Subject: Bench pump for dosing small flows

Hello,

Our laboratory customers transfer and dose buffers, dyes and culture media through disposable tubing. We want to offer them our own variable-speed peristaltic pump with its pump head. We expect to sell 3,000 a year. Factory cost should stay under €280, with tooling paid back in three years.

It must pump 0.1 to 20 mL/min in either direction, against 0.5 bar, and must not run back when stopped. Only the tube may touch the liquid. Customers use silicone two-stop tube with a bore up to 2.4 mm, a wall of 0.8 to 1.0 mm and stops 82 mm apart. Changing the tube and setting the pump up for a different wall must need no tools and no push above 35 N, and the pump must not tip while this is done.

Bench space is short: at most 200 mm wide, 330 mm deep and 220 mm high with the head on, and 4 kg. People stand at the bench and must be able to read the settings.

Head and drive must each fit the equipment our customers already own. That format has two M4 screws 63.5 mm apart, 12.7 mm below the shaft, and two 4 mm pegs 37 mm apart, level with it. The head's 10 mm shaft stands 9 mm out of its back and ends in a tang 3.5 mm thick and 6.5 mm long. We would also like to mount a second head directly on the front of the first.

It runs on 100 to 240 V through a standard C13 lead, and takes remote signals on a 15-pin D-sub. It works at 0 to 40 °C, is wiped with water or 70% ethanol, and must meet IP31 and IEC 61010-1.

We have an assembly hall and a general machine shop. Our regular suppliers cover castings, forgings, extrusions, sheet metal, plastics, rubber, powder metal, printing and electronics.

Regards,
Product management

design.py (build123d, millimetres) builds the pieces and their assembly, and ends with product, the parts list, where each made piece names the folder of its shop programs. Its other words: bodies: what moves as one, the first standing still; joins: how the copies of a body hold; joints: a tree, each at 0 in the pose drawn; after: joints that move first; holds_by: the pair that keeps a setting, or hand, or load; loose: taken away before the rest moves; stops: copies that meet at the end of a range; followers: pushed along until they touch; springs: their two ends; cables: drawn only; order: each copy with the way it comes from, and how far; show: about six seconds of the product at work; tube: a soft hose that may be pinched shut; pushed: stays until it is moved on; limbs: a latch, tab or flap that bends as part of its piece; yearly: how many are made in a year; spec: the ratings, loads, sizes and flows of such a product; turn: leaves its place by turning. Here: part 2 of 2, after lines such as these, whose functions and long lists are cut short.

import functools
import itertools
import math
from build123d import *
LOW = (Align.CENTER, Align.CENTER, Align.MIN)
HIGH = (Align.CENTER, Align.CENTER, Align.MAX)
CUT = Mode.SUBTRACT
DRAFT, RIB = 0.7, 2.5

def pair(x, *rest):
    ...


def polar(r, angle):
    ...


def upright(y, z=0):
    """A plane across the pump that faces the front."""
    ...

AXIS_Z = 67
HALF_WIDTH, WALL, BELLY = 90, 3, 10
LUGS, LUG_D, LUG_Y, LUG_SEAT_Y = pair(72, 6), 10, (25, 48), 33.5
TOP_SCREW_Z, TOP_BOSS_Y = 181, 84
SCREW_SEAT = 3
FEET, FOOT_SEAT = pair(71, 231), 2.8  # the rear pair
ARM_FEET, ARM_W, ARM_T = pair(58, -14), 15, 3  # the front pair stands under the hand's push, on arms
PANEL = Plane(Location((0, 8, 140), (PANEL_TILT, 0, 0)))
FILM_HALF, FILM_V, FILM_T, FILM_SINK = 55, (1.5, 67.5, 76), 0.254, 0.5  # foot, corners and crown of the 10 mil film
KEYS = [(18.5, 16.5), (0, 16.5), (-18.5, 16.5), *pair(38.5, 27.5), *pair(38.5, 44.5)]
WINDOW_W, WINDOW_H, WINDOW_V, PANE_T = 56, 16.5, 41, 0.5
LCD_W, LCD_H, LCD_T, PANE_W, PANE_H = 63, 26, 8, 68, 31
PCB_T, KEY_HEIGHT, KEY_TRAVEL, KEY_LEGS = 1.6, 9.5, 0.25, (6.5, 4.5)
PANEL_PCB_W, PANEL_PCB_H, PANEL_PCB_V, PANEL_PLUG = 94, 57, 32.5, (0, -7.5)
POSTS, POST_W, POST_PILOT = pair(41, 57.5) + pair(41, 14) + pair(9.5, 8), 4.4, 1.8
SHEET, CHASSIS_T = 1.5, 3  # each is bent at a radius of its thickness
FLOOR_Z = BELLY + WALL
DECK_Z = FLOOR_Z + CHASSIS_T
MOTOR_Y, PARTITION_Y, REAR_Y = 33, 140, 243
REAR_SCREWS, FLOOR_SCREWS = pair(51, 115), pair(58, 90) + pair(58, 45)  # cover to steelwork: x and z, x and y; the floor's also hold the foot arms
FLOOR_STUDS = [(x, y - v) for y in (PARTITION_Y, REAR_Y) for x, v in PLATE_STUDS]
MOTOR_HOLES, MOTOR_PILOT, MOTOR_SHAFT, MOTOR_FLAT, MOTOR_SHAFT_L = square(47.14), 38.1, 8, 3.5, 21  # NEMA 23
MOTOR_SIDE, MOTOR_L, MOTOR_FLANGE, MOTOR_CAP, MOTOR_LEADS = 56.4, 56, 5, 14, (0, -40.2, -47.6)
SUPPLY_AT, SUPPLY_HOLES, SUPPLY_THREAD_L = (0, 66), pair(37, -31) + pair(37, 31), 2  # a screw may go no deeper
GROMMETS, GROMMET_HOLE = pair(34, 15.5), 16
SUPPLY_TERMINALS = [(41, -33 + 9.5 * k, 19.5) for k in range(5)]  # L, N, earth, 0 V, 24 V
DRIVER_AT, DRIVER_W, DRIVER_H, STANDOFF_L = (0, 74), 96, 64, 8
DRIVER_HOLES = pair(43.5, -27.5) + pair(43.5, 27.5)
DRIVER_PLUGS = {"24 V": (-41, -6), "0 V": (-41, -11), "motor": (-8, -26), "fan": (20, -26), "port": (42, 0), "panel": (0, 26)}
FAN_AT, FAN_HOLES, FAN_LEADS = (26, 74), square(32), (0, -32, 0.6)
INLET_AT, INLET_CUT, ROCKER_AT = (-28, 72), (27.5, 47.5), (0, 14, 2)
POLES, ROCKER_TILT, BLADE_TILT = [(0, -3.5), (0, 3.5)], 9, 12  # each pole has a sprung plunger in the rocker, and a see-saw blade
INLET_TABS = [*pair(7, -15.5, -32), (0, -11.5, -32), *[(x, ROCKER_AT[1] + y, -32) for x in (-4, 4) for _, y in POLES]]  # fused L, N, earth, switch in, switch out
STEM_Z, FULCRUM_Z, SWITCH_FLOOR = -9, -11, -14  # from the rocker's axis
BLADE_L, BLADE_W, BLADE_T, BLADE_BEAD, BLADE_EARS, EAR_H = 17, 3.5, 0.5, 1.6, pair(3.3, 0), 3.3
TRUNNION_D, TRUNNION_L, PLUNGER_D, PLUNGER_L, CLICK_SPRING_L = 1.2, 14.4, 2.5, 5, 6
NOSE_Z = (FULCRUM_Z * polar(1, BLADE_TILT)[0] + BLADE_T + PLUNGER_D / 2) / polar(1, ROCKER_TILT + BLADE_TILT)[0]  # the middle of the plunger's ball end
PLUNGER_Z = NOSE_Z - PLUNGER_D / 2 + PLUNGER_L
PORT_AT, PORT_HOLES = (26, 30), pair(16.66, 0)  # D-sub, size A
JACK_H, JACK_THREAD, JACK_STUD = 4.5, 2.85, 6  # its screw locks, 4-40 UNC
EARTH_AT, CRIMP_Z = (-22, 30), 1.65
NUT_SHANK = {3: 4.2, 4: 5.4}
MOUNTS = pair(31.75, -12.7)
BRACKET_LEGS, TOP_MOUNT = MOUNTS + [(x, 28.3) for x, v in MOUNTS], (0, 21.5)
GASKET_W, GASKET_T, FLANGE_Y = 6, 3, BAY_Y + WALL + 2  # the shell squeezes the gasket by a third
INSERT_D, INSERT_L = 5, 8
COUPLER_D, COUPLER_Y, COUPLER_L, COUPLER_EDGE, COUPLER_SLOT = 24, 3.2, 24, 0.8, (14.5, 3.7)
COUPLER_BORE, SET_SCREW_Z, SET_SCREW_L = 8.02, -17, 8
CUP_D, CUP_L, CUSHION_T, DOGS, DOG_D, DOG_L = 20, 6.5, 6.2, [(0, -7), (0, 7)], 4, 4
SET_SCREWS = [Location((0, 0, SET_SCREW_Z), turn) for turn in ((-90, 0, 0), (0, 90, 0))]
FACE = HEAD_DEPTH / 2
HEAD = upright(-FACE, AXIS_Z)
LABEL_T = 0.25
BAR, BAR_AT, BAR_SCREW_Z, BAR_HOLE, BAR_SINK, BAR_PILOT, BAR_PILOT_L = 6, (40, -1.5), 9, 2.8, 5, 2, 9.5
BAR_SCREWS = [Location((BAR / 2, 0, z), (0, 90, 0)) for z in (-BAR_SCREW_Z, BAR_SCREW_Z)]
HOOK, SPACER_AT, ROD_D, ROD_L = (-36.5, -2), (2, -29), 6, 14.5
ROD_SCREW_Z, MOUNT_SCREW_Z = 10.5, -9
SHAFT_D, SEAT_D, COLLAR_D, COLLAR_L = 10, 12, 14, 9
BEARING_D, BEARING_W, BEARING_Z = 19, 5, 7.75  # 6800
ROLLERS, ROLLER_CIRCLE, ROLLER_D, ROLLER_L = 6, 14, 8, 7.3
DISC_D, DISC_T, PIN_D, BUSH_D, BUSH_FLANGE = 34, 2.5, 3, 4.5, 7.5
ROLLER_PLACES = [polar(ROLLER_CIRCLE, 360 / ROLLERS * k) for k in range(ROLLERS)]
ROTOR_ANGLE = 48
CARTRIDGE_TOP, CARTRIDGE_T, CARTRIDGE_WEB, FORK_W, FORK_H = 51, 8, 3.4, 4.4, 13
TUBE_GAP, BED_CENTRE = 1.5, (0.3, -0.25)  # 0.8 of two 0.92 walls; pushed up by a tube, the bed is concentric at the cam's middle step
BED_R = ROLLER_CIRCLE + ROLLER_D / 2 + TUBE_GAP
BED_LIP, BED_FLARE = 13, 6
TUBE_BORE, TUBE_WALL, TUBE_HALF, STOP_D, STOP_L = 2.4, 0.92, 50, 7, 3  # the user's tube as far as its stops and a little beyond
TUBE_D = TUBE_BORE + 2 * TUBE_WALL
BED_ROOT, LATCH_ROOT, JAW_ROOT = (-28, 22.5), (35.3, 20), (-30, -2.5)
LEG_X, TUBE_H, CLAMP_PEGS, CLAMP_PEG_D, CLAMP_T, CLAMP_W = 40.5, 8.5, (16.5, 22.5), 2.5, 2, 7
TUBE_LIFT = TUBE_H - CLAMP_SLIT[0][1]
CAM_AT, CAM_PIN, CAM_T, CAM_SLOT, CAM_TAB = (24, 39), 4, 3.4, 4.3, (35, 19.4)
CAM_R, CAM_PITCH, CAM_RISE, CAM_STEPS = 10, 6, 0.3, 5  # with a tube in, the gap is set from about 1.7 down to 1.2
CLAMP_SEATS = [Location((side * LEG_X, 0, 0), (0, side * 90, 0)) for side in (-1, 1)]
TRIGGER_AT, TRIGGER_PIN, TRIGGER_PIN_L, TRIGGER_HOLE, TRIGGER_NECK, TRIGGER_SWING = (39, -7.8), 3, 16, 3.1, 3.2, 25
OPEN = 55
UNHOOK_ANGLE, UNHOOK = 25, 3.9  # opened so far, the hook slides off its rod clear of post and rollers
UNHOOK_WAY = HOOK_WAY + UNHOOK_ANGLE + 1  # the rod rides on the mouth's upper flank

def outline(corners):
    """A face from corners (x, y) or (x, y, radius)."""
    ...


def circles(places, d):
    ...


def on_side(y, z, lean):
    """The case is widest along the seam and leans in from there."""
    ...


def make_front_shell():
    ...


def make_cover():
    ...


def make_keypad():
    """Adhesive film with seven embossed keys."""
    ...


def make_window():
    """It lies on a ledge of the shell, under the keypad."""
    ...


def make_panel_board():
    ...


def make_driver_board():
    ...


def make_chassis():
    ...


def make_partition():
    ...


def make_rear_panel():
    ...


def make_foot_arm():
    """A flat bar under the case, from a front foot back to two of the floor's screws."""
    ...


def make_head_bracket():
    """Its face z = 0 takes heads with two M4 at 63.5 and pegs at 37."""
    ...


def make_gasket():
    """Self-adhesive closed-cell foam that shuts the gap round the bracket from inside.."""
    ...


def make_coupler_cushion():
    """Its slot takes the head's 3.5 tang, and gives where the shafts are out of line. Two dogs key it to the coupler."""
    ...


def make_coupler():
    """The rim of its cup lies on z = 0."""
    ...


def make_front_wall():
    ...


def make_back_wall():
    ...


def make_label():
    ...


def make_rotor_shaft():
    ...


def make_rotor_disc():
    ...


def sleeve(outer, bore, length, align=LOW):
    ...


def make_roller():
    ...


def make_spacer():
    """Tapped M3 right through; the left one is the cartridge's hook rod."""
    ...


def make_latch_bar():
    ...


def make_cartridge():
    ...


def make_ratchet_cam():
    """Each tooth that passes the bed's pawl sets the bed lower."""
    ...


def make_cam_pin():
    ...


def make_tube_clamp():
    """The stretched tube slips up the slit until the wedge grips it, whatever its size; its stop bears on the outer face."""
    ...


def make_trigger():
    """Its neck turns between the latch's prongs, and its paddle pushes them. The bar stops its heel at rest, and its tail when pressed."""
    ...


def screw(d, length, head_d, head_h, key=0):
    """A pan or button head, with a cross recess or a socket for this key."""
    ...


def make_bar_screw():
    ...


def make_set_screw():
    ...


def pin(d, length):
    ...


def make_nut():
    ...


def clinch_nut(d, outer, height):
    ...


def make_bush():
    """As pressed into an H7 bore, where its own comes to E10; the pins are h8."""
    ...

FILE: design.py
def make_outer_ring():
    """With its shields."""
    with BuildPart() as ring:
        Cylinder(BEARING_D / 2, BEARING_W, align=LOW)
        Hole(6.55)
        with Locations((0, 0, 0), (0, 0, BEARING_W)):
            Cylinder(7.9, 0.6, mode=CUT)
    return ring.part


def make_foot(height=BELLY):
    with BuildPart() as foot:
        Cone(6.25, 7.5, height, align=HIGH)
        fillet(foot.edges().sort_by(Axis.Z)[0], 1.1)
        Hole(1.65)
        with Locations((0, 0, -FOOT_SEAT)):
            Cylinder(3.4, BELLY, align=HIGH, mode=CUT)
            Cylinder(4.2, 1, align=LOW, mode=CUT)
    return foot.part


def make_foot_washer():
    with BuildPart() as washer:
        with Locations((0, 0, -FOOT_SEAT)):
            add(sleeve(8.4, 3.3, 1))
    return washer.part


def motor_body(top, length):
    """A length of the motor; behind its flange the corners leave room for screw heads."""
    with BuildPart() as body:
        with BuildSketch(Plane.XY.offset(top)) as section:
            Rectangle(MOTOR_SIDE, MOTOR_SIDE)
            chamfer(section.vertices(), 4)
            if top:
                with PolarLocations(math.hypot(*MOTOR_HOLES[0]) + 10, 4, 45):
                    SlotCenterToCenter(20, 9.6, mode=CUT)
        extrude(amount=-length)
    return body.part


def make_motor():
    """Its two end caps."""
    caps = [motor_body(0, MOTOR_FLANGE), motor_body(MOTOR_CAP - MOTOR_L, MOTOR_CAP)]
    with BuildPart() as motor:
        add(caps)
        Cylinder(MOTOR_PILOT / 2, 1.6, align=LOW)
        with Locations((0, 0, 1.6)):
            CounterBoreHole(MOTOR_SHAFT / 2 + 0.1, 7.2, 0.6, 5.6)
        with Locations(*MOTOR_HOLES):
            Hole(2.55, MOTOR_FLANGE)
        with Locations((0, -MOTOR_SIDE / 2, MOTOR_LEADS[2])):
            Box(7.5, 4, 3, mode=CUT)
    return motor.part


def make_motor_shaft():
    with BuildPart() as shaft:
        with Locations((0, 0, MOTOR_SHAFT_L)):
            Cylinder(MOTOR_SHAFT / 2, MOTOR_SHAFT_L + 3.8, align=HIGH)
        chamfer(shaft.edges().sort_by(Axis.Z)[-1], 0.48)
        with Locations((0, MOTOR_FLAT + 1, MOTOR_SHAFT_L)):
            Box(MOTOR_SHAFT, 2, 15, align=HIGH, mode=CUT)
    return shaft.part


def stubs(end, count, pitch, d, length):
    """A unit's leads, as far as the harness takes them on."""
    with BuildPart() as leads:
        with BuildSketch(upright(*end[1:])):
            with GridLocations(pitch, 0, count, 1):
                Circle(d / 2)
        extrude(amount=-length)
    return leads.part


def make_supply():
    with BuildPart() as supply:  # the barriers and clear cover of its terminals are not drawn
        Box(99, 82, 30, align=LOW)
        with Locations((41, 0, 17)):
            Box(17, 82, 13, align=LOW, mode=CUT)
        with Locations(*SUPPLY_TERMINALS):
            Cylinder(3.3, 2.5, align=HIGH)
        with Locations((-8.5, 0, 30)), GridLocations(10, 10, 7, 7):
            Hole(2.5, 1)
        with Locations(*SUPPLY_HOLES):
            Cylinder(1.5, SUPPLY_THREAD_L, align=LOW, mode=CUT)
    return supply.part


def make_inlet():
    with BuildPart() as inlet:
        with BuildSketch():
            RectangleRounded(31, 51.5, 2)
        extrude(amount=3)
        with BuildSketch():
            RectangleRounded(INLET_CUT[0] - 0.4, INLET_CUT[1] - 0.4, 2.3)
        extrude(amount=-24)
        with BuildSketch(Plane((0, -13.5, 3))):  # IEC 60320 C14
            Polygon((-12.3, -8.3), (12.3, -8.3), (12.3, 3.3), (7.3, 8.3), (-7.3, 8.3), (-12.3, 3.3), align=None)
        extrude(amount=-16.5, mode=CUT)
        with Locations(*[(x, y, -14) for x, y, z in INLET_TABS[:3]]):
            Box(2, 4, 15.5, align=LOW)
        with Locations(*INLET_TABS):
            Box(0.8, 4.8, 8, align=LOW)
        with Locations(ROCKER_AT):
            with Locations((0, 0, SWITCH_FLOOR)):
                Box(19.2, 13, 18, align=LOW, mode=CUT)
            Cylinder(TRUNNION_D / 2 + 0.03, TRUNNION_L + 0.4, rotation=(90, 0, 0), mode=CUT)
        with BuildSketch(*[upright(ROCKER_AT[1] + y, ROCKER_AT[2] + FULCRUM_Z) for _, y in POLES]):  # a blade's cradle, between its rest and its fixed contact
            floor, inner, outer = SWITCH_FLOOR - FULCRUM_Z, polar(BLADE_L / 2 - 1, -BLADE_TILT), polar(BLADE_L / 2, -BLADE_TILT)
            Polygon(outer, inner, (inner[0], floor), (outer[0], floor), align=None)
            mirror(about=Plane.YZ)
            Polygon(*pair(1.2, floor), *pair(-1.2, -0.3), align=None)
            Circle(BLADE_BEAD / 2 + 0.02, mode=CUT)
        extrude(amount=BLADE_W / 2, both=True)
        with BuildSketch(Plane((0, 0.3, 3))):  # fuse drawer
            Rectangle(24, 8)
            Rectangle(23, 7, mode=CUT)
        extrude(amount=-1.5, mode=CUT)
        with BuildSketch(Plane.XZ):  # snaps
            Polygon((13.25, -1.6), (13.25, -8.5), (14.75, -1.6), align=None)
            mirror(about=Plane.YZ)
        extrude(amount=4, both=True)
    return inlet.part


def make_rocker():
    with BuildPart() as rocker:
        with BuildSketch(Plane.XZ):
            Polygon((-8.8, 3.2), (-8.2, -3), (8.2, -3), (8.8, 3.2), (0, 1.8), align=None)
        extrude(amount=6.3, both=True)
        Cylinder(TRUNNION_D / 2, TRUNNION_L, rotation=(90, 0, 0))
        with Locations((0, 0, STEM_Z)), Locations(*POLES):  # stems that guide the plungers
            Cylinder(2.2, -STEM_Z, align=LOW)
            Cylinder(PLUNGER_D / 2 + 0.05, PLUNGER_Z + CLICK_SPRING_L - STEM_Z, align=LOW, mode=CUT)
    return rocker.part


def make_rocker_plunger():
    """Its spring presses its ball end on the contact blade.."""
    with BuildPart() as plunger:
        Cylinder(PLUNGER_D / 2, PLUNGER_Z - NOSE_Z, align=HIGH)
        with Locations((0, 0, NOSE_Z - PLUNGER_Z)):
            Sphere(PLUNGER_D / 2)
    return plunger.part


def make_contact_blade():
    """The plunger tips it over on its bead. If it sticks, the rocker's stem takes it along by an ear.."""
    with BuildPart() as blade:
        Cylinder(BLADE_BEAD / 2, BLADE_W, rotation=(90, 0, 0))
        split(bisect_by=Plane.XY, keep=Keep.BOTTOM)
        Box(BLADE_L, BLADE_W, BLADE_T, align=LOW)
        with Locations(*BLADE_EARS):
            Box(BLADE_T, BLADE_W / 2, EAR_H, align=LOW)
    return blade.part


def make_fan():
    with BuildPart() as fan:
        with BuildSketch():
            RectangleRounded(40, 40, 3.36)
            add(circles([(0, 0)], 37.4) + circles(FAN_HOLES, 3.5), mode=CUT)
        extrude(amount=10)
        Cylinder(10.5, 2, align=LOW)
        with PolarLocations(14.5, 3, -90):
            Box(10, 3.8, 2, align=LOW)
        with Locations((0, -19.5)):
            Box(2.5, 20, 2.5, mode=CUT)
    return fan.part


def make_fan_rotor():
    with BuildPart() as blade:
        for r, lean in ((9.9, 48), (20.12, 28)):
            half = 2.96 / polar(1, lean)[1]
            with BuildSketch(Plane((r, 0, 0), (0, *polar(1, lean)), (1, 0, 0))):
                with BuildLine():
                    for thick in (0, 0.77):
                        ThreePointArc((-half, 0), (0, 0.14 * half + thick), (half, 0))
                make_face()
        loft()
        Cylinder(18.12, 7.1, mode=Mode.INTERSECT)
    with BuildPart() as rotor:
        with Locations((0, 0, 5.95)):
            Cylinder(10.5, 7.1)
            fillet(rotor.edges().sort_by(Axis.Z)[-1], 0.84)
            with PolarLocations(0, 7):
                add(blade.part)
    return rotor.part


def make_control_socket():
    """Its flange bears on z = 0, behind the panel."""
    with BuildPart() as socket:
        Box(39.2, 12.5, 5, align=HIGH)
        Box(22, 5, 9, align=HIGH)
        with BuildSketch():
            add(outline([(-12.6, 3.9, 2), (-11.2, -3.9, 2), (11.2, -3.9, 2), (12.6, 3.9, 2)]))
            add(circles([((k - 7) * 1.37, -1.42 if k % 2 else 1.42) for k in range(15)], 1.1), mode=CUT)
        extrude(amount=6)
        with Locations(*PORT_HOLES):
            Hole(1.5)
    return socket.part


def make_jack_post():
    with BuildPart() as post:
        with BuildSketch():
            RegularPolygon(4.75 / 2, 6, major_radius=False, rotation=30)
        extrude(amount=JACK_H)
        Cylinder(1.5, JACK_STUD, align=HIGH)
        with Locations((0, 0, JACK_H)):
            Hole(JACK_THREAD / 2, JACK_H - 0.7)
    return post.part


def make_ring_terminal():
    with BuildPart() as terminal:
        Cylinder(4, 0.75, align=LOW)
        Box(6.8, 2.8, 0.75, align=(Align.MIN, Align.CENTER, Align.MIN))
        Hole(2.15)
        with Locations(Location((6.2, 0, CRIMP_Z), (0, 90, 0))):
            add(sleeve(2 * CRIMP_Z, 1.8, 4.8))
    return terminal.part


def make_terminal_sleeve():
    with BuildPart() as part:
        with Locations(Location((7, 0, CRIMP_Z), (0, 90, 0))):
            add(sleeve(4.3, 3.36, 10))
    return part.part


def make_grommet():
    with BuildPart() as grommet:
        with Locations((0, 0, 1), (0, 0, -SHEET - 1)):
            Cylinder(10.5, 2)
        fillet(grommet.edges().filter_by(GeomType.CIRCLE), 0.8)
        Cylinder(GROMMET_HOLE / 2, SHEET, align=HIGH)
        Hole(6)
        fillet(grommet.edges(Select.LAST).filter_by(GeomType.CIRCLE), 0.4)
    return grommet.part


def make_display():
    with BuildPart() as display:
        Box(LCD_W, LCD_H, LCD_T, align=LOW)  # its eight pins are not drawn
    return display.part


def make_key_switch():
    with BuildPart() as switch:
        Box(6, 6, 3.1, align=LOW)
        Box(5.7, 5.7, 3.5, align=LOW)
        with GridLocations(4.56, 4.56, 2, 2):
            Cylinder(0.42, 3.7, align=LOW)
        with Locations((0, 0, 3.5)):
            Hole(1.85, 1.3)
        with BuildSketch(*[upright(side * KEY_LEGS[1] / 2) for side in (-1, 1)]):
            add(outline([(2.7, 1), (2.7, 1.3), (3.4, 1.3), (3.4, 0), (3.5, -1), (3.4, -2), (3.35, -3.5), (3.15, -3.5), (3.1, -2), (3.2, -1), (3.1, 0), (3.1, 1)]))
            mirror(about=Plane.YZ)
        extrude(amount=0.35, both=True)
    return switch.part


def make_key_plunger():
    with BuildPart() as plunger:
        with Locations((0, 0, KEY_HEIGHT)):
            Cylinder(1.75, KEY_HEIGHT - 2.7, align=HIGH)
        chamfer(plunger.edges().sort_by(Axis.Z)[-1], 0.15)
    return plunger.part


def make_pump_tube():
    """Stretched along the bed, with a stop against each clamp. Over a roller it lies two walls thick, and the roller squeezes these."""
    (x, v), r, lip = BED_CENTRE, BED_R - TUBE_D / 2, BED_LIP - TUBE_D / 2
    half = math.sqrt(r ** 2 - (lip - v) ** 2)
    with BuildPart() as tube:
        with BuildLine() as path:
            ThreePointArc((x - half, lip), (x, v + r), (x + half, lip))
            for side in (-1, 1):
                Polyline((x + side * half, lip), (side * 21, lip), (side * (LEG_X - 1), TUBE_H), (side * TUBE_HALF, TUBE_H))
            fillet(path.vertices().sort_by(Axis.X)[1:-1], BED_FLARE + TUBE_D / 2)
        for d, wall, mode in ((TUBE_D, 0, Mode.ADD), (TUBE_BORE, TUBE_WALL - 0.05, CUT)):  # the pinches neither spread nor travel, and leave a hair of bore
            with BuildPart(mode=mode):
                with BuildSketch(Plane.YZ.offset(-TUBE_HALF)), Locations((TUBE_H, 0)):
                    Circle(d / 2)
                sweep(path=path.wire())
                with Locations(BED_CENTRE), PolarLocations(BED_R - 2 * TUBE_WALL - ROLLER_D / 2, ROLLERS, ROTOR_ANGLE):
                    Cylinder(ROLLER_D / 2 + wall, ROLLER_L, mode=CUT)
        with Locations(*CLAMP_SEATS), Locations((0, TUBE_H, CLAMP_T)):
            add(sleeve(STOP_D, TUBE_D, STOP_L))
    return tube.part


def on_axis(y):
    return upright(y, AXIS_Z).location


def at(frame, places, z=0, turn=(0, 0, 0)):
    return [frame * Location((x, y, z), turn) for x, y in places]


def spot(frame, *place):
    return list((frame * Location(place)).position)


def wire(d, colour, *way):
    """A wire through these places, heading from each to the next."""
    heads = [(Vector(way[min(k + 1, len(way) - 1)]) - Vector(way[max(k - 1, 0)])).normalized() for k in range(len(way))]
    return {"d": d, "finish": colour + " plastic", "through": [["frame", list(p), list(h)] for p, h in zip(way, heads)]}


def lead(frame, place, out):
    """A terminal, and a place in front of it."""
    return [spot(frame, *place), spot(frame, *(Vector(place) + out))]


def through(grommet, x, v):
    """From behind the partition to its front, this far off a grommet's axis."""
    return [spot(partition * Location(grommet), x, v, z) for z in (-8, 9)]


def named(piece, last, first=1):
    return [f"{piece}-{k}" for k in range(first, last + 1)]


def put(copies, way, travel):
    return {"put": copies, "from": list(way), "travel": travel}


def made(name, material, finish, **more):
    return {name: {"folder": name.lower().replace(" ", "_"), "material": material, "finish": finish, **more}}


def unit(name, material, finish, grams, **more):
    return {"bought": name, "material": material, "finish": finish, "grams": grams, **more}


def act(name, joint, grip, place, by, curve, hold="Cover-1"):
    return {"act": name, "joint": joint, "from": curve[0][0], "to": curve[-1][0], "grip": grip, "at": place, "hold": hold, "by": by, "curve": curve, "source": "worked"}


def thread(d, pitch, start, end, male=False):
    return {"male": male, "d": d, "pitch": pitch, "from": list(start), "to": list(end)}


FLIP = (0, 180, 0)
world, panel, head = Location(), PANEL.location, HEAD.location
spin = Location((0, 0, 0), (0, 0, ROTOR_ANGLE))
rotor, coupling = head * spin, on_axis(COUPLER_Y) * spin
rotor_ends = [rotor, rotor * Location((0, 0, 0), (180, 0, 0))]
partition, rear = (upright(y, DECK_Z).location for y in (PARTITION_Y, REAR_Y))
supply_place = partition * Location((*SUPPLY_AT, 0), FLIP)
driver_place = partition * Location((*DRIVER_AT, STANDOFF_L))
panel_pcb_place = panel * Location((0, PANEL_PCB_V, -KEY_HEIGHT), FLIP)
fan_place = rear * Location((*FAN_AT, SHEET))
inlet_place = rear * Location((*INLET_AT, 0), FLIP)
pivot_place = inlet_place * Location(ROCKER_AT)
rocker_place = pivot_place * Rotation(0, -ROCKER_TILT, 0)
plunger_places, blade_places = at(rocker_place, POLES, PLUNGER_Z), at(pivot_place, POLES, FULCRUM_Z, (0, BLADE_TILT, 0))
port_place = rear * Location((*PORT_AT, SHEET), FLIP)
earth_place = rear * Location((*EARTH_AT, 0), (0, 0, 180))
earth_tiers = [earth_place * Location((0, 0, SHEET + 0.8 + 4.85 * k), (0, 0, 35 * (k - 1))) for k in range(2)]  # the inlet's earth first, under its own nut
cover_seats = at(world, FLOOR_SCREWS, FLOOR_Z) + at(upright(REAR_Y).location, REAR_SCREWS)

if __name__ == "__main__":
    m3_screw, forming_screw, board_screw = screw(3, 6, 5.6, 2.4), screw(2.9, 13, 5.5, 2.4), screw(2.2, 6.5, 4.2, 1.8)
    foot_screw, rod_screw, fan_screw = screw(3, 12, 5.6, 2.4), screw(3, 8, 5.6, 2.4), screw(4.2, 9.5, 8, 3.4)
    motor_screw, mount_screw, bar_screw, set_screw = screw(4, 12, 8, 3.1), screw(4, 12, 7.6, 2.2, 2.5), make_bar_screw(), make_set_screw()
    foot_nut, motor_nut, nut, insert = clinch_nut(3, 6.3, 1.5), clinch_nut(4, 7.9, 2), make_nut(), sleeve(INSERT_D, 4, INSERT_L, HIGH)
    stud, standoff, washer = Cylinder(2, 10, align=LOW), sleeve(NUT_SHANK[3], 3, STANDOFF_L), sleeve(9, 4.3, 0.8)  # flush clinch heads are not drawn
    foot, foot_washer, key_switch, key_plunger = make_foot(), make_foot_washer(), make_key_switch(), make_key_plunger()
    inner_ring, outer_ring = sleeve(12.9, SHAFT_D, BEARING_W), make_outer_ring()
    disc, roller, bush, roller_pin = make_rotor_disc(), make_roller(), make_bush(), pin(PIN_D, COLLAR_L + 2 * DISC_T)
    spacer, tube_clamp = make_spacer(), make_tube_clamp()
    assembly = Compound(children=[
        Location((0, MOTOR_Y - CHASSIS_T, FLOOR_Z), (90, 180, 0)) * make_chassis(),  # Chassis-1
        world * make_front_shell(),  # Front shell-1
        world * make_cover(),  # Cover-1
        partition * make_partition(),  # Partition-1
        rear * make_rear_panel(),  # Rear panel-1
        *[place * stud for place in at(world, FLOOR_STUDS, FLOOR_Z)],  # Stud
        *[place * nut for place in at(world, FLOOR_STUDS, DECK_Z + SHEET)],  # Nut
        *[place * foot for place in at(world, FEET, BELLY)],  # Foot
        *[place * foot_washer for place in at(world, FEET, BELLY)],  # Foot washer
        *[place * foot_screw for place in at(world, FEET, BELLY - FOOT_SEAT, FLIP)],  # Foot screw
        *[place * foot_nut for place in at(world, FEET, DECK_Z)],  # Foot nut
        *[seat * Location((0, 0, t)) * foot_nut for seat, t in zip(cover_seats, [CHASSIS_T] * 4 + [SHEET] * 2)],  # Cover nut
        *[seat * Location((0, 0, -WALL), FLIP) * rod_screw for seat in cover_seats[4:]],  # Cover screw
        *[place * make_foot_arm() for place in at(world, ARM_FEET, BELLY - ARM_T)],  # Foot arm
        *[seat * Location((0, 0, -WALL - ARM_T), FLIP) * foot_screw for seat in cover_seats[:4]],  # Arm screw
        *[place * make_foot(BELLY - ARM_T) for place in at(world, ARM_FEET, BELLY - ARM_T)],  # Front foot
        *[place * foot_washer for place in at(world, ARM_FEET, BELLY - ARM_T)],  # Front foot washer
        *[place * m3_screw for place in at(world, ARM_FEET, BELLY - ARM_T - FOOT_SEAT, FLIP)],  # Front foot screw
        *[place * forming_screw for place in at(upright(LUG_SEAT_Y).location, LUGS)],  # Case screw
        upright(TOP_BOSS_Y + SCREW_SEAT, TOP_SCREW_Z).location * Rotation(FLIP) * forming_screw,  # Case screw-3
        panel * Location((0, 0, -FILM_SINK)) * make_keypad(),  # Keypad-1
        panel * Location((0, 0, -FILM_SINK - PANE_T)) * make_window(),  # Window-1
        panel_pcb_place * make_panel_board(),  # Panel board-1
        panel * Location((0, WINDOW_V, -KEY_HEIGHT)) * make_display(),  # Display-1
        *[place * key_switch for place in at(panel, KEYS, -KEY_HEIGHT)],  # Key switch
        *[place * key_plunger for place in at(panel, KEYS, -KEY_HEIGHT)],  # Key plunger
        *[place * board_screw for place in at(panel, POSTS, -KEY_HEIGHT - PCB_T, FLIP)],  # Panel screw
        on_axis(MOTOR_Y) * make_motor(),  # Motor-1
        on_axis(MOTOR_Y) * motor_body(-MOTOR_FLANGE, MOTOR_L - MOTOR_FLANGE - MOTOR_CAP),  # Motor stator-1
        on_axis(MOTOR_Y) * stubs(MOTOR_LEADS, 4, 1.575, 1.5, 14),  # Motor leads-1
        on_axis(MOTOR_Y) * spin * make_motor_shaft(),  # Motor shaft-1
        *[place * motor_nut for place in at(on_axis(MOTOR_Y), MOTOR_HOLES, CHASSIS_T)],  # Motor nut
        *[place * motor_screw for place in at(on_axis(MOTOR_Y), MOTOR_HOLES, -MOTOR_FLANGE, FLIP)],  # Motor screw
        coupling * make_coupler(),  # Coupler-1
        coupling * Location((0, 0, -CUP_L)) * make_coupler_cushion(),  # Coupler cushion-1
        *[coupling * seat * Location((0, 0, r + SET_SCREW_L)) * set_screw for seat, r in zip(SET_SCREWS, (MOTOR_FLAT, MOTOR_SHAFT / 2))],  # Set screw
        on_axis(0) * make_head_bracket(),  # Head bracket-1
        on_axis(FLANGE_Y) * make_gasket(),  # Gasket-1
        *[place * insert for place in at(on_axis(0), [*BRACKET_LEGS, TOP_MOUNT]) + at(head, MOUNTS, FACE)],  # Insert
        *[place * forming_screw for place in at(on_axis(MOTOR_Y), BRACKET_LEGS, 0, FLIP)],  # Bracket screw
        supply_place * make_supply(),  # Power supply-1
        *[place * sleeve(6.2, 3.1, 0.8) for place in at(supply_place, SUPPLY_HOLES, -SHEET, FLIP)],  # Supply washer
        *[place * screw(3, 4, 5.6, 2.4) for place in at(supply_place, SUPPLY_HOLES, -SHEET - 0.8, FLIP)],  # Supply screw
        *[place * make_grommet() for place in at(partition, GROMMETS, SHEET)],  # Grommet
        driver_place * make_driver_board(),  # Driver board-1
        *[place * standoff for place in at(driver_place, DRIVER_HOLES, -STANDOFF_L)],  # Standoff
        *[place * m3_screw for place in at(driver_place, DRIVER_HOLES, PCB_T)],  # Board screw
        fan_place * make_fan(),  # Fan-1
        fan_place * make_fan_rotor(),  # Fan rotor-1
        fan_place * stubs(FAN_LEADS, 2, 1.2, 1.16, 22.4),  # Fan leads-1
        *[place * fan_screw for place in at(fan_place, FAN_HOLES, -SHEET, FLIP)],  # Fan screw
        inlet_place * make_inlet(),  # Mains inlet-1
        rocker_place * make_rocker(),  # Rocker-1
        *[place * make_rocker_plunger() for place in plunger_places],  # Rocker plunger
        *[place * sleeve(2.4, 1.8, CLICK_SPRING_L) for place in plunger_places],  # Rocker spring
        *[place * make_contact_blade() for place in blade_places],  # Contact blade
        port_place * make_control_socket(),  # Control socket-1
        *[place * make_jack_post() for place in at(port_place, PORT_HOLES, SHEET)],  # Jack post
        earth_place * Cylinder(2, 15, align=LOW),  # Earth stud-1
        earth_place * Location((0, 0, SHEET)) * washer,  # Earth washer-1
        *[tier * make_ring_terminal() for tier in earth_tiers],  # Earth terminal
        *[tier * make_terminal_sleeve() for tier in earth_tiers],  # Terminal sleeve
        *[tier * Location((0, 0, 0.75)) * sleeve(7.6, 4.1, 0.9) for tier in earth_tiers],  # Earth lock washer
        *[tier * Location((0, 0, 1.65)) * nut for tier in earth_tiers],  # Earth nut
        head * make_back_wall(),  # Back wall-1
        head * make_front_wall(),  # Front wall-1
        head * Location((0, 0, FACE - LABEL_T)) * make_label(),  # Label-1
        *[place * mount_screw for place in at(head, MOUNTS, MOUNT_SCREW_Z)],  # Mounting screw
        *[place * spacer for place in at(head, [HOOK, SPACER_AT])],  # Spacer
        *[place * rod_screw for place in at(head, [HOOK, SPACER_AT], -ROD_SCREW_Z, FLIP) + at(head, [HOOK, SPACER_AT], ROD_SCREW_Z)],  # Spacer screw
        head * Location(BAR_AT) * make_latch_bar(),  # Latch bar-1
        *[head * Location(BAR_AT) * seat * bar_screw for seat in BAR_SCREWS],  # Bar screw
        head * Location(TRIGGER_AT) * make_trigger(),  # Trigger-1
        head * Location((*TRIGGER_AT, -TRIGGER_PIN_L / 2)) * pin(TRIGGER_PIN, TRIGGER_PIN_L),  # Trigger pin-1
        rotor * make_rotor_shaft(),  # Rotor shaft-1
        *[end * Location((0, 0, COLLAR_L / 2)) * disc for end in rotor_ends],  # Rotor disc
        *[end * Location((0, 0, BEARING_Z)) * inner_ring for end in rotor_ends],  # Bearing inner ring
        *[end * Location((0, 0, BEARING_Z)) * outer_ring for end in rotor_ends],  # Bearing outer ring
        *[place * roller_pin for place in at(rotor, ROLLER_PLACES, -COLLAR_L / 2 - DISC_T)],  # Roller pin
        *[place * roller for place in at(rotor, ROLLER_PLACES)],  # Roller
        *[place * bush for place in at(rotor, ROLLER_PLACES, ROLLER_L / 2) + at(rotor, ROLLER_PLACES, -ROLLER_L / 2, FLIP)],  # Bush
        head * make_cartridge(),  # Cartridge-1
        head * Location(CAM_AT) * make_ratchet_cam(),  # Ratchet cam-1
        head * Location((*CAM_AT, -CARTRIDGE_T / 2)) * make_cam_pin(),  # Cam pin-1
        *[head * seat * tube_clamp for seat in CLAMP_SEATS],  # Tube clamp
        head * make_pump_tube(),  # Pump tube-1
    ])

UP, DOWN, FRONT, BEHIND, LEFT, RIGHT = (0, 0, 1), (0, 0, -1), (0, -1, 0), (0, 1, 0), (-1, 0, 0), (1, 0, 0)
OUT, IN = list(PANEL.z_dir), list(-PANEL.z_dir)
MOTOR = "NEMA stepper motor 23, 56 x 56, D shaft 8, 1.2 N m"  # run at 1.4 of its 2.8 A, it stalls at 0.6 N m
INLET = "IEC appliance inlet with switch and fuse, C14, 10 A, snap-in, 1.5 mm, two-pole rocker 3 N"  # its 5 x 20 link, 0.5 A slow, is not drawn
FAN = "axial fan 40 x 40 x 10, 24 V, 11 m3/h"
SWITCH = "tactile switch 6 x 6 x 9.5, through-hole, 1.6 N"
FOOT = "rubber foot 15 x 10, screw hole M3, 5 kg"
LOW_FOOT = "rubber foot 15 x 7, screw hole M3, 5 kg"
RING = "crimp ring terminal M4, red, 0.5-1.5 mm2"
STEEL, STAINLESS, ACETAL, BEIGE = "galvanised steel DX51D", "stainless steel 304", "acetal (POM)", "#bdb8a6 plastic"
each_roller, each_key = list(enumerate(ROLLER_PLACES, 1)), list(enumerate(KEYS, 1))
each_plunger, each_blade = list(enumerate(plunger_places, 1)), list(enumerate(blade_places, 1))
pinches = [["Pump tube-1", copy] for copy in ["Cartridge-1", *named("Roller", 2)]]
tabs = [lead(inlet_place, tab, (0, 0, -10)) for tab in INLET_TABS]
terminals = [lead(supply_place, terminal, (0, 0, 14))[::-1] for terminal in SUPPLY_TERMINALS]
plugs = {name: lead(driver_place, (*place, PCB_T), (0, 0, 18))[::-1] for name, place in DRIVER_PLUGS.items()}

earths = [lead(tier, (17, 0, CRIMP_Z), (12, 0, 2)) for tier in earth_tiers]

product = {
    "name": "Variable-speed peristaltic pump with cartridge head",
    "yearly": 3000,
    "pieces": {
        **made("Front shell", "ABS V0", "black plastic"),
        **made("Cover", "ABS V0", "#ecebf3 plastic"),
        **made("Chassis", STEEL, "zinc steel"),
        **made("Partition", STEEL, "zinc steel"),
        **made("Rear panel", STEEL, "zinc steel"),
        **made("Foot arm", STAINLESS, "stainless steel", threads=[thread(3, 0.5, (0, 0, 0), (0, 0, ARM_T))]),
        **made("Keypad", "PET", "#2a2a2c plastic"),
        **made("Window", "PET", "clear"),
        **made("Panel board", "FR4", "green"),  # its controller needs a program that is no part of this design
        **made("Driver board", "FR4", "green"),
        **made("Head bracket", "PBT-GF30", "black plastic"),
        **made("Coupler", "stainless steel 303", "stainless steel", threads=[thread(4, 0.7, spot(seat, 0, 0, COUPLER_D / 2), spot(seat, 0, 0, MOTOR_SHAFT / 2)) for seat in SET_SCREWS]),
        **made("Coupler cushion", "rubber PU", "black rubber"),  # 98 Shore A, as the spider of a jaw coupling
        **made("Gasket", "foam", "black rubber"),
        **made("Back wall", "PBT-GF30", BEIGE),
        **made("Front wall", "PBT-GF30", BEIGE),
        **made("Label", "PET", "black plastic"),
        **made("Spacer", "stainless steel 303", "stainless steel", threads=[thread(3, 0.5, (0, 0, ROD_L / 2), (0, 0, -ROD_L / 2))]),
        **made("Latch bar", STAINLESS, "stainless steel"),
        **made("Trigger", STAINLESS, "stainless steel"),
        **made("Rotor shaft", "stainless steel 303", "stainless steel"),
        **made("Rotor disc", "stainless steel 303", "stainless steel"),
        **made("Roller", STAINLESS, "stainless steel"),
        **made("Cartridge", ACETAL, "white plastic"),
        **made("Ratchet cam", "PBT-GF30", "white plastic"),
        **made("Cam pin", "stainless steel 303", "stainless steel"),
        **made("Tube clamp", ACETAL, "white plastic"),
        "Motor": unit(MOTOR, "die-cast aluminium", "aluminium", 105.8),
        "Motor stator": unit(MOTOR, "laminated steel", "black paint", 584.8),
        "Motor leads": unit(MOTOR, "copper wire in pvc", "red plastic", 0.36),
        "Motor shaft": unit(MOTOR, "stainless steel 303", "ground steel", 9.4),
        "Power supply": unit("enclosed power supply 24 V 50 W, 2.2 A, 99 x 82 x 30, input 100-240 V", "aluminium", "aluminium", 230, threads=[thread(3, 0.5, (*p, 0), (*p, SUPPLY_THREAD_L)) for p in SUPPLY_HOLES]),
        "Mains inlet": unit(INLET, "pa6", "black plastic", 27),
        "Rocker": unit(INLET, "pc", "red plastic", 1.5),
        "Rocker plunger": unit(INLET, "pom", "white plastic", 0.03),
        "Rocker spring": unit("compression spring 0.3 x 2.4, free length 8.5, 10 coils, 0.86 N/mm", "spring steel", "steel", 0.04),  # it comes in the inlet's switch
        "Contact blade": unit(INLET, "brass, silver-plated", "silver", 0.32),
        "Fan": unit(FAN, "pbt, glass-filled", "black plastic", 9.9),
        "Fan leads": unit(FAN, "copper wire in pvc", "red plastic", 0.17),
        "Fan rotor": unit(FAN, "pbt, glass-filled", "dark grey plastic", 6.8),
        "Control socket": unit("D-sub socket 15 pin, solder cups, M3 nuts", "zinc steel", "zinc steel", 10, threads=[thread(3, 0.5, (*p, 0), (*p, -5)) for p in PORT_HOLES]),
        "Jack post": unit("D-sub female screw lock, 4-40 UNC, stud M3 x 6", "brass", "nickel", 0.9,
                          threads=[thread(3, 0.5, (0, 0, 0), (0, 0, -JACK_STUD), True), thread(JACK_THREAD, 0.635, (0, 0, JACK_H), (0, 0, 1))]),
        "Display": unit("graphic LCD module 132 x 32 with backlight, 3.3 V, 63 x 26 x 8", "glass", "#cfd0f5, lit", 18),
        "Key switch": unit(SWITCH, "pa6", "black plastic", 0.25),
        "Key plunger": unit(SWITCH, "pom", "black plastic", 0.09),
        "Foot": unit(FOOT, "rubber", "black rubber", 1.53),
        "Foot washer": unit(FOOT, "zinc steel", "zinc steel", 0.37),
        "Front foot": unit(LOW_FOOT, "rubber", "black rubber", 1.08),
        "Front foot washer": unit(LOW_FOOT, "zinc steel", "zinc steel", 0.37),
        "Bush": unit("flanged plain bush 3 x 4.5 x 3, flange 7.5, plastic", "filled pa6 with solid lubricant", "dark grey plastic", 0.07),
        "Earth terminal": unit(RING, "copper, tinned", "tin", 0.56),
        "Terminal sleeve": unit(RING, "pvc", "red plastic", 0.08),
        "Earth lock washer": unit("spring lock washer M4, DIN 127 B, 4.1 x 7.6 x 0.9", "zinc steel", "zinc steel", 0.19),
        "Supply washer": unit("spring lock washer M3, DIN 127 B, 3.1 x 6.2 x 0.8", "zinc steel", "zinc steel", 0.11),
        "Grommet": unit("rubber grommet for a 16 mm hole, 16 x 12, 1.5 mm panel", "rubber", "black rubber", 1.4),
        "Bar screw": unit("raised countersunk thread-forming screw 2.5 x 14, cross recess, A2", STAINLESS, "stainless steel", 0.5, threads=[thread(2.5, -1.1, (0, 0, -1.25), (0, 0, -14), True)]),
        "Pump tube": unit("two-stop pump tube, silicone 55 Shore A, bore 2.4, wall 0.92, stops 82 apart", "silicone", "clear", 1.3, prop=True, tube=TUBE_D),
        "Bearing inner ring": {"bought": "BEARING 6800"},
        "Bearing outer ring": {"bought": "BEARING 6800"},
        "Insert": {"bought": "INSERT M4x8", "finish": "brass"},
        **{name: {"bought": size, "material": STAINLESS, "finish": "stainless steel"} for name, size in {
            "Roller pin": "ISO2338 3x14", "Trigger pin": "ISO2338 3x16",
            "Mounting screw": "ISO7380 M4x12", "Spacer screw": "ISO7045 M3x8", "Set screw": "ISO4026 M4x8"}.items()},
        **{name: {"bought": size} for name, size in {
            "Stud": "STUD M4x10", "Nut": "ISO4032 M4", "Earth stud": "STUD M4x15", "Earth nut": "ISO4032 M4", "Earth washer": "ISO7089 M4",
            "Arm screw": "ISO7045 M3x12", "Front foot screw": "ISO7045 M3x6",
            "Foot screw": "ISO7045 M3x12", "Foot nut": "CLINCH M3", "Motor screw": "ISO7045 M4x12", "Motor nut": "CLINCH M4",
            "Case screw": "TAPPING 2.9x13", "Bracket screw": "TAPPING 2.9x13", "Panel screw": "TAPPING 2.2x6.5", "Fan screw": "TAPPING 4.2x9.5",
            "Cover screw": "ISO7045 M3x8", "Cover nut": "CLINCH M3",
            "Supply screw": "ISO7045 M3x4", "Board screw": "ISO7045 M3x6", "Standoff": "STANDOFF M3x8"}.items()},
    },
    "bodies": {
        "frame": ["Chassis-1"],
        "rotor": ["Motor shaft-1", "Coupler-1", "Coupler cushion-1", *named("Set screw", 2), "Rotor shaft-1", *named("Rotor disc", 2), *named("Bearing inner ring", 2), *named("Roller pin", ROLLERS)],  # the tang has 0.2 of play in the cushion
        **{f"roller {k}": [f"Roller-{k}", f"Bush-{k}", f"Bush-{k + ROLLERS}"] for k, _ in each_roller},
        "cartridge": ["Cartridge-1", "Cam pin-1", *named("Tube clamp", 2)],
        "cam": ["Ratchet cam-1"],
        "trigger": ["Trigger-1"],
        "fan": ["Fan rotor-1"],
        "rocker": ["Rocker-1", *named("Rocker spring", len(POLES))],
        **{f"click {k}": [f"Rocker plunger-{k}"] for k, _ in each_plunger},
        **{f"blade {k}": [f"Contact blade-{k}"] for k, _ in each_blade},
        "tube": ["Pump tube-1"],
        **{f"plunger {k}": [f"Key plunger-{k}"] for k, _ in each_key},
    },
    "joins": [
        *[[copy, "Chassis-1", "press"] for copy in named("Stud", 4) + named("Foot nut", 2) + named("Motor nut", 4) + named("Cover nut", 4)],
        *[[copy, "Partition-1", "press"] for copy in named("Standoff", 4)],
        *[[copy, "Partition-1", "snap"] for copy in named("Grommet", 2)],
        *[[copy, "Rear panel-1", "press"] for copy in ["Earth stud-1", *named("Cover nut", 6, 5)]],
        ["Mains inlet-1", "Rear panel-1", "snap"],
        ["Keypad-1", "Front shell-1", "glue"],
        ["Window-1", "Keypad-1", "glue"],
        *[[copy, "Panel board-1", "solder"] for copy in ["Display-1", *named("Key switch", len(KEYS))]],
        *[[copy, "Head bracket-1", "press"] for copy in named("Insert", 5)],  # all inserts are knurled and pressed in hot
        *[[copy, "Front wall-1", "press"] for copy in named("Insert", 7, 6)],
        ["Coupler cushion-1", "Coupler-1", "press"],
        ["Gasket-1", "Head bracket-1", "glue"],
        ["Label-1", "Front wall-1", "glue"],
        *[[copy, "Rotor shaft-1", "press"] for copy in named("Rotor disc", 2) + named("Bearing inner ring", 2)],
        *[[copy, disc, "press"] for copy in named("Roller pin", ROLLERS) for disc in named("Rotor disc", 2)],
        *[[f"Bush-{k + end}", f"Roller-{k}", "press"] for k, _ in each_roller for end in (0, ROLLERS)],
        *[[copy, "Cartridge-1", "press"] for copy in ["Cam pin-1", *named("Tube clamp", 2)]],  # the pin holds by its knurl, the clamps by their pegs' corners
    ],
    "joints": [
        {"name": "drive", "type": "hinge", "on": "frame", "moves": "rotor", "at": spot(head, 0, 0), "axis": FRONT},
        *[{"name": f"roller {k}", "type": "hinge", "on": "rotor", "moves": f"roller {k}", "at": spot(rotor, *place), "axis": FRONT} for k, place in each_roller],
        {"name": "trigger", "type": "hinge", "on": "frame", "moves": "trigger", "at": spot(head, *TRIGGER_AT), "axis": BEHIND, "range": [0, TRIGGER_SWING]},
        {"name": "open", "type": "turn-slide", "on": "frame", "moves": "cartridge", "at": spot(head, *HOOK), "about": FRONT, "axis": spot(upright(0).location, *polar(-1, UNHOOK_WAY)),
         "range": {"turn": [0, OPEN], "slide": [0, UNHOOK]}, "after": {"trigger": TRIGGER_SWING, "open.turn": UNHOOK_ANGLE},
         "holds_by": ["Cartridge-1", "Latch bar-1"]},  # from the slide's end the free cartridge is drawn sideways and lifted out, which has no joint
        {"name": "tube", "type": "slide", "on": "cartridge", "moves": "tube", "at": spot(head, 0, TUBE_H), "axis": DOWN, "range": [0, TUBE_LIFT], "loose": True,
         "after": {"trigger": TRIGGER_SWING, "open.turn": OPEN}, "holds_by": ["Pump tube-1", "Tube clamp-2"]},
        {"name": "squeeze", "type": "hinge", "on": "cartridge", "moves": "cam", "at": spot(head, *CAM_AT), "axis": BEHIND, "range": [0, CAM_STEPS * CAM_PITCH],
         "holds_by": ["Ratchet cam-1", "Cartridge-1"]},
        {"name": "fan", "type": "hinge", "on": "frame", "moves": "fan", "at": spot(fan_place, 0, 0), "axis": FRONT},
        {"name": "power", "type": "hinge", "on": "frame", "moves": "rocker", "at": spot(inlet_place, *ROCKER_AT), "axis": UP, "range": [0, 2 * ROCKER_TILT]},
        *[{"name": f"click {k}", "type": "slide", "on": "rocker", "moves": f"click {k}", "at": spot(place, 0, 0), "axis": list(place.z_axis.direction), "range": [0, 1]} for k, place in each_plunger],
        *[{"name": f"blade {k}", "type": "hinge", "on": "frame", "moves": f"blade {k}", "at": spot(place, 0, 0), "axis": DOWN, "range": [0, 2 * BLADE_TILT]} for k, place in each_blade],
        *[{"name": f"key {k}", "type": "slide", "on": "frame", "moves": f"plunger {k}", "at": spot(panel, *place), "axis": IN, "range": [0, KEY_TRAVEL]} for k, place in each_key],
    ],
    "limbs": [  # latch and bed are drawn free, and press on bar and cam; the hook's lower jaw springs over the rod
        {"name": "latch", "of": "Cartridge-1", "box": [[29, -24, -5], [38.65, LATCH_ROOT[1] - 1, 5]], "at": spot(head, *LATCH_ROOT), "axis": BEHIND, "range": [0, 6]},
        {"name": "bed", "of": "Cartridge-1", "box": [[BED_ROOT[0], 12, -5], [29.5, 31, 5]], "at": spot(head, *BED_ROOT), "axis": BEHIND, "range": [0, 2.4]},
        {"name": "jaw", "of": "Cartridge-1", "box": [[-42, -28, -5], [-25, JAW_ROOT[1], 5]], "at": spot(head, *JAW_ROOT), "axis": FRONT, "range": [0, 0.8]},
    ],
    "followers": [
        {"joint": "latch", "between": ["latch", "Trigger-1", "Latch bar-1"], "toward": -1},
        {"joint": "bed", "between": ["bed", "Ratchet cam-1"], "toward": -1},
        {"joint": "jaw", "between": ["jaw", "Spacer-1"], "toward": -1},
        *[{"joint": f"blade {k}", "between": [f"Contact blade-{k}", "Rocker-1"], "pushed": True} for k, _ in each_blade],
        *[{"joint": f"click {k}", "between": [f"Rocker plunger-{k}", f"Contact blade-{k}"], "toward": -1} for k, _ in each_plunger],
    ],
    "springs": [{"copy": f"Rocker spring-{k}", "from": ["rocker", spot(place, 0, 0, CLICK_SPRING_L)], "to": [f"click {k}", spot(place, 0, 0)]} for k, place in each_plunger],
    "stops": [
        {"joint": "open.turn", "at": 0, "between": ["Cartridge-1", "Latch bar-1"]},
        {"joint": "open.turn", "at": OPEN, "between": ["jaw", "Back wall-1"]},
        {"joint": "open.slide", "at": 0, "between": ["Cartridge-1", "Spacer-1"]},
        {"joint": "open.slide", "at": UNHOOK, "between": ["Tube clamp-1", "Spacer-1"]},
        *[{"joint": "trigger", "at": end, "between": ["Trigger-1", "Latch bar-1"]} for end in (0, TRIGGER_SWING)],
        *[{"joint": "squeeze", "at": end, "between": ["Ratchet cam-1", "Cartridge-1"]} for end in (0, CAM_STEPS * CAM_PITCH)],
    ],
    "cables": [  # plugs and push-on tabs are not drawn; the motor's four leads, the port's seven and the flat ribbon are each one round cable
        wire(2, "brown", *tabs[0], *tabs[3][::-1]),
        wire(2, "blue", *tabs[1], *tabs[4][::-1]),
        wire(2, "brown", *tabs[5], *terminals[0]),
        wire(2, "blue", *tabs[6], *terminals[1]),
        wire(2, "green", *tabs[2], (-50, 200, 60), (-54, 225, 62), *earths[0][::-1]),
        wire(2, "green", *earths[1], (-60, 215, 46), (-58, 188, 66), *terminals[2]),
        wire(2, "black", *terminals[3][::-1], (-58, 166, 74), (-58, 154, 36), *through(GROMMETS[0], 0, 1.5), (-52, 118, 60), *plugs["0 V"]),
        wire(2, "red", *terminals[4][::-1], (-62, 166, 82), (-62, 154, 33), *through(GROMMETS[0], 0, -1.5), (-57, 118, 62), *plugs["24 V"]),
        wire(3.5, "black", *lead(on_axis(MOTOR_Y), MOTOR_LEADS, (0, -5, -6)), (0, 104, 35), *plugs["motor"]),
        *[wire(1.2, colour, *lead(fan_place * Location((x, 0)), FAN_LEADS, (0, -3, 12)), (30 + x, 180, 33), *through(GROMMETS[1], x - 2.5, 1.5),
               *[Vector(p) + (x, 0, 0) for p in plugs["fan"]]) for colour, x in (("red", -0.7), ("black", 0.7))],
        wire(4, "grey", *lead(port_place, (0, 0, -9), (0, 0, -14)), (36, 180, 29), *through(GROMMETS[1], 2, -1), (42, 114, 55), *plugs["port"]),
        wire(5, "grey", *lead(panel_pcb_place, (*PANEL_PLUG, PCB_T), (0, 0, 20)), *plugs["panel"]),
    ],
    "order": [
        {"put": ["Chassis-1"]},
        put(named("Stud", 4), DOWN, 15),
        put(named("Foot nut", 2) + named("Cover nut", 4), UP, 10),
        put(named("Motor nut", 4), FRONT, 10),
        put(["Motor-1", "Motor stator-1", "Motor leads-1", "Motor shaft-1"], BEHIND, 30),
        put(named("Motor screw", 4), BEHIND, 70),  # motor screws, set screws and spacer screws go in with thread locker
        {"group": "coupler", "steps": [{"put": ["Coupler-1"]}, put(["Coupler cushion-1"], FRONT, 15)]},
        put(["@coupler"], FRONT, 25),
        *[put([f"Set screw-{k}"], (coupling * seat).z_axis.direction, 12) for k, seat in enumerate(SET_SCREWS, 1)],
        {"group": "bracket", "steps": [{"put": ["Head bracket-1"]}, put(named("Insert", 5), FRONT, 12), put(["Gasket-1"], FRONT, 20)]},
        put(["@bracket"], FRONT, 40),
        put(named("Bracket screw", 4), BEHIND, 75),
        {"group": "partition", "steps": [
            {"put": ["Partition-1"]},
            put(named("Standoff", 4), BEHIND, 12),
            put(named("Grommet", 2), BEHIND, 8),
            put(["Power supply-1"], BEHIND, 20),
            put(named("Supply washer", 4), FRONT, 12),
            put(named("Supply screw", 4), FRONT, 12),
            put(["Driver board-1"], FRONT, 30),
            put(named("Board screw", 4), FRONT, 12)]},
        put(["@partition"], UP, 100),
        put(named("Nut", 2), UP, 12),
        {"group": "rear", "steps": [
            {"put": ["Rear panel-1"]},
            put(["Earth stud-1"], BEHIND, 15),
            put([*named("Cover nut", 6, 5), "Earth washer-1", "Control socket-1"], FRONT, 18),
            *[put([f"{part}-{k}" for part in parts], FRONT, 18) for k in (1, 2) for parts in (["Earth terminal", "Terminal sleeve"], ["Earth lock washer"], ["Earth nut"])],
            put(["Fan-1", "Fan leads-1", "Fan rotor-1"], FRONT, 20),
            put(named("Fan screw", 4) + named("Jack post", 2), BEHIND, 15),
            {"group": "inlet", "steps": [  # it comes from its maker built up like this
                {"put": ["Rocker-1"]},
                put(named("Rocker spring", len(POLES)), -rocker_place.z_axis.direction, 12),
                put(named("Rocker plunger", len(POLES)), -rocker_place.z_axis.direction, 8),
                put(["Mains inlet-1", *named("Contact blade", len(POLES))], FRONT, 20)]},
            put(["@inlet"], BEHIND, 40)]},
        put(["@rear"], UP, 120),
        put(named("Nut", 4, 3), UP, 12),
        put(["Cover-1"], BEHIND, 230),
        put(named("Cover screw", 2), BEHIND, 25),
        put(named("Foot", 2) + named("Foot washer", 2), DOWN, 15),
        put(named("Foot screw", 2), DOWN, 25),
        {"group": "controls", "steps": [
            {"put": ["Panel board-1"]},
            put(["Display-1", *named("Key switch", len(KEYS)), *named("Key plunger", len(KEYS))], OUT, 15)]},
        {"group": "front", "steps": [
            {"put": ["Front shell-1"]},
            put(["Window-1"], OUT, 20),
            put(["Keypad-1"], OUT, 20),
            put(["@controls"], IN, 40),
            put(named("Panel screw", len(POSTS)), IN, 15)]},
        put(["@front"], FRONT, 100),
        put(named("Case screw", 2), FRONT, 40),
        put(["Case screw-3"], BEHIND, 70),
        put(named("Foot arm", 2), DOWN, 15),
        put(named("Arm screw", 4), DOWN, 25),
        put(named("Front foot", 2) + named("Front foot washer", 2), DOWN, 15),
        put(named("Front foot screw", 2), DOWN, 25),
        *[{"group": f"roller {k}", "steps": [{"put": [f"Roller-{k}"]}, put([f"Bush-{k}"], FRONT, 6), put([f"Bush-{k + ROLLERS}"], BEHIND, 6)]} for k, _ in each_roller],
        {"group": "rotor", "steps": [
            {"put": ["Rotor shaft-1"]},
            put(["Rotor disc-2"], BEHIND, 25),
            put(named("Roller pin", ROLLERS), FRONT, 25),
            *[put([f"@roller {k}"], FRONT, 25) for k, _ in each_roller],
            put(["Rotor disc-1"], FRONT, 15),
            put(["Bearing inner ring-1", "Bearing outer ring-1"], FRONT, 10),
            put(["Bearing inner ring-2", "Bearing outer ring-2"], BEHIND, 20)]},
        {"group": "front wall", "steps": [{"put": ["Front wall-1"]}, put(named("Insert", 7, 6), FRONT, 12)]},
        {"group": "head", "steps": [  # built on the bench; off the drive it opens from behind, and the label stays on
            {"put": ["Back wall-1"]},
            put(named("Spacer", 2), FRONT, 10),
            put(named("Spacer screw", 2), BEHIND, 15),
            put(named("Mounting screw", 2), FRONT, 25),  # captive between the walls
            put(["@rotor"], FRONT, 30),
            put(["Trigger pin-1"], FRONT, 10),
            put(["Trigger-1"], FRONT, 20),
            put(["@front wall"], FRONT, 20),
            put(named("Spacer screw", 4, 3), FRONT, 15),
            put(["Latch bar-1"], RIGHT, 12),
            put(named("Bar screw", 2), RIGHT, 18),
            put(["Label-1"], FRONT, 10)]},
        put(["@head"], FRONT, 15),
        {"group": "cartridge", "steps": [
            {"put": ["Cartridge-1"]},
            {"put": ["Ratchet cam-1"], "path": [[0, 0, 4.2], [3, 0, 0.4], [32, 0, 0]]},
            put(["Cam pin-1"], FRONT, 12),
            put(["Tube clamp-1"], LEFT, 8),
            put(["Tube clamp-2"], RIGHT, 8),
            put(["Pump tube-1"], DOWN, 50)]},  # by the user
        {"put": ["@cartridge"], "turn": {"at": spot(head, *HOOK), "axis": FRONT, "angle": UNHOOK_ANGLE}, "path": [[3, 0, -1.1], [3.8, 0, 1.8], [0, 0, 70]]},
    ],
    "show": [
        {"move": {"trigger": TRIGGER_SWING}, "seconds": 0.4},
        {"move": {"open.turn": OPEN}, "seconds": 0.9},
        {"move": {"trigger": 0}, "seconds": 0.2},
        {"move": {"open.turn": 0}, "seconds": 0.9},
        {"move": {"squeeze": 3 * CAM_PITCH}, "seconds": 0.5},
        {"move": {"power": 2 * ROCKER_TILT}, "seconds": 0.2},
        {"light": True, "seconds": 0.3},
        {"move": {"key 1": KEY_TRAVEL}, "seconds": 0.15},
        {"move": {"key 1": 0}, "seconds": 0.15},
        {"move": {"drive": -1080, "fan": 3600}, "seconds": 2.6, "steady": True},
    ],
    "spec": {
        "size": [180, 298, 198], "grams": 3510, "volts": 230, "watts": 30, "ip": 31, "rpm": 150, "range_c": [0, 40],
        "wetted": ["Pump tube-1"], "meets": ["water", "ethanol"],  # only the user's tube, of wall 0.8 to 1 and bore to 2.4, is wetted
        "loads": [{"joint": "drive", "newton_metres": 0.3}],  # running, with a tube in
        "acts": [
            {"act": "lift", "mate": "bench", "from": 0, "to": 100, "grip": "Cover-1", "at": list(on_side(110, 80, DRAFT)), "by": [], "curve": [[0, 34], [100, 34]], "source": "worked"},
            act("release cartridge", "trigger", "Trigger-1", spot(head, TRIGGER_AT[0] + 4, TRIGGER_AT[1] - 15.5), [["Trigger-1", "Cartridge-1"]],
                [[0, 0], [3, 0.5], [20, 7], [22, 3.5], [TRIGGER_SWING, 4.5]]),
            act("swing cartridge open", "open.turn", "Cartridge-1", spot(head, 20, CARTRIDGE_TOP), [["Cartridge-1", "Trigger-1"]], [[0, 1.4], [10, 0.1], [OPEN, 0.05]]),
            act("take the cartridge off its rod", "open.slide", "Cartridge-1", spot(head, -20, CARTRIDGE_TOP), [["Cartridge-1", "Spacer-1"]],
                [[0, 0], [0.3, 0], [0.8, 12], [1.4, 11], [2.2, 0], [UNHOOK, 0]]),
            act("lay in the tube", "tube", "Pump tube-1", spot(head, LEG_X + CLAMP_T + STOP_L / 2, TUBE_H), [["Pump tube-1", clamp] for clamp in named("Tube clamp", 2)],
                [[TUBE_LIFT, 0], [4.5, 5], [3, 7], [0.5, 1], [0, 1]], "Cartridge-1"),
            act("latch cartridge on the tube", "open.turn", "Cartridge-1", spot(head, 20, CARTRIDGE_TOP), [["Cartridge-1", "Latch bar-1"], *pinches],
                [[OPEN, 0], [11, 0], [6, 6], [5, 3], [1, 5], [0.5, 9], [0, 20]]),
            act("set the squeeze", "squeeze", "Ratchet cam-1", spot(head * Location(CAM_AT), *polar(*CAM_TAB)), [["Ratchet cam-1", "Cartridge-1"], *pinches],
                [[CAM_PITCH * k / 3, force] for k, force in enumerate((4, 10, -5, 7, 14, -7, 10, 19, -9, 14, 25, -12, 19, 31, -15, 25))]),
            act("switch on", "power", "Rocker-1", spot(pivot_place, 7, 0, 4), [*named("Rocker spring", 2), *[[f"Rocker plunger-{k}", f"Contact blade-{k}"] for k, _ in each_blade]],
                [[0, 3], [8, 2.5], [10, -0.3], [2 * ROCKER_TILT, -1]]),
            act("key press", "key 1", "Key plunger-1", spot(panel, *KEYS[0]), ["snap dome of the bought switch", "embossed film"],
                [[0, 0.5], [0.15, 3], [0.2, 2.6], [KEY_TRAVEL, 4]]),
        ],
    },
}
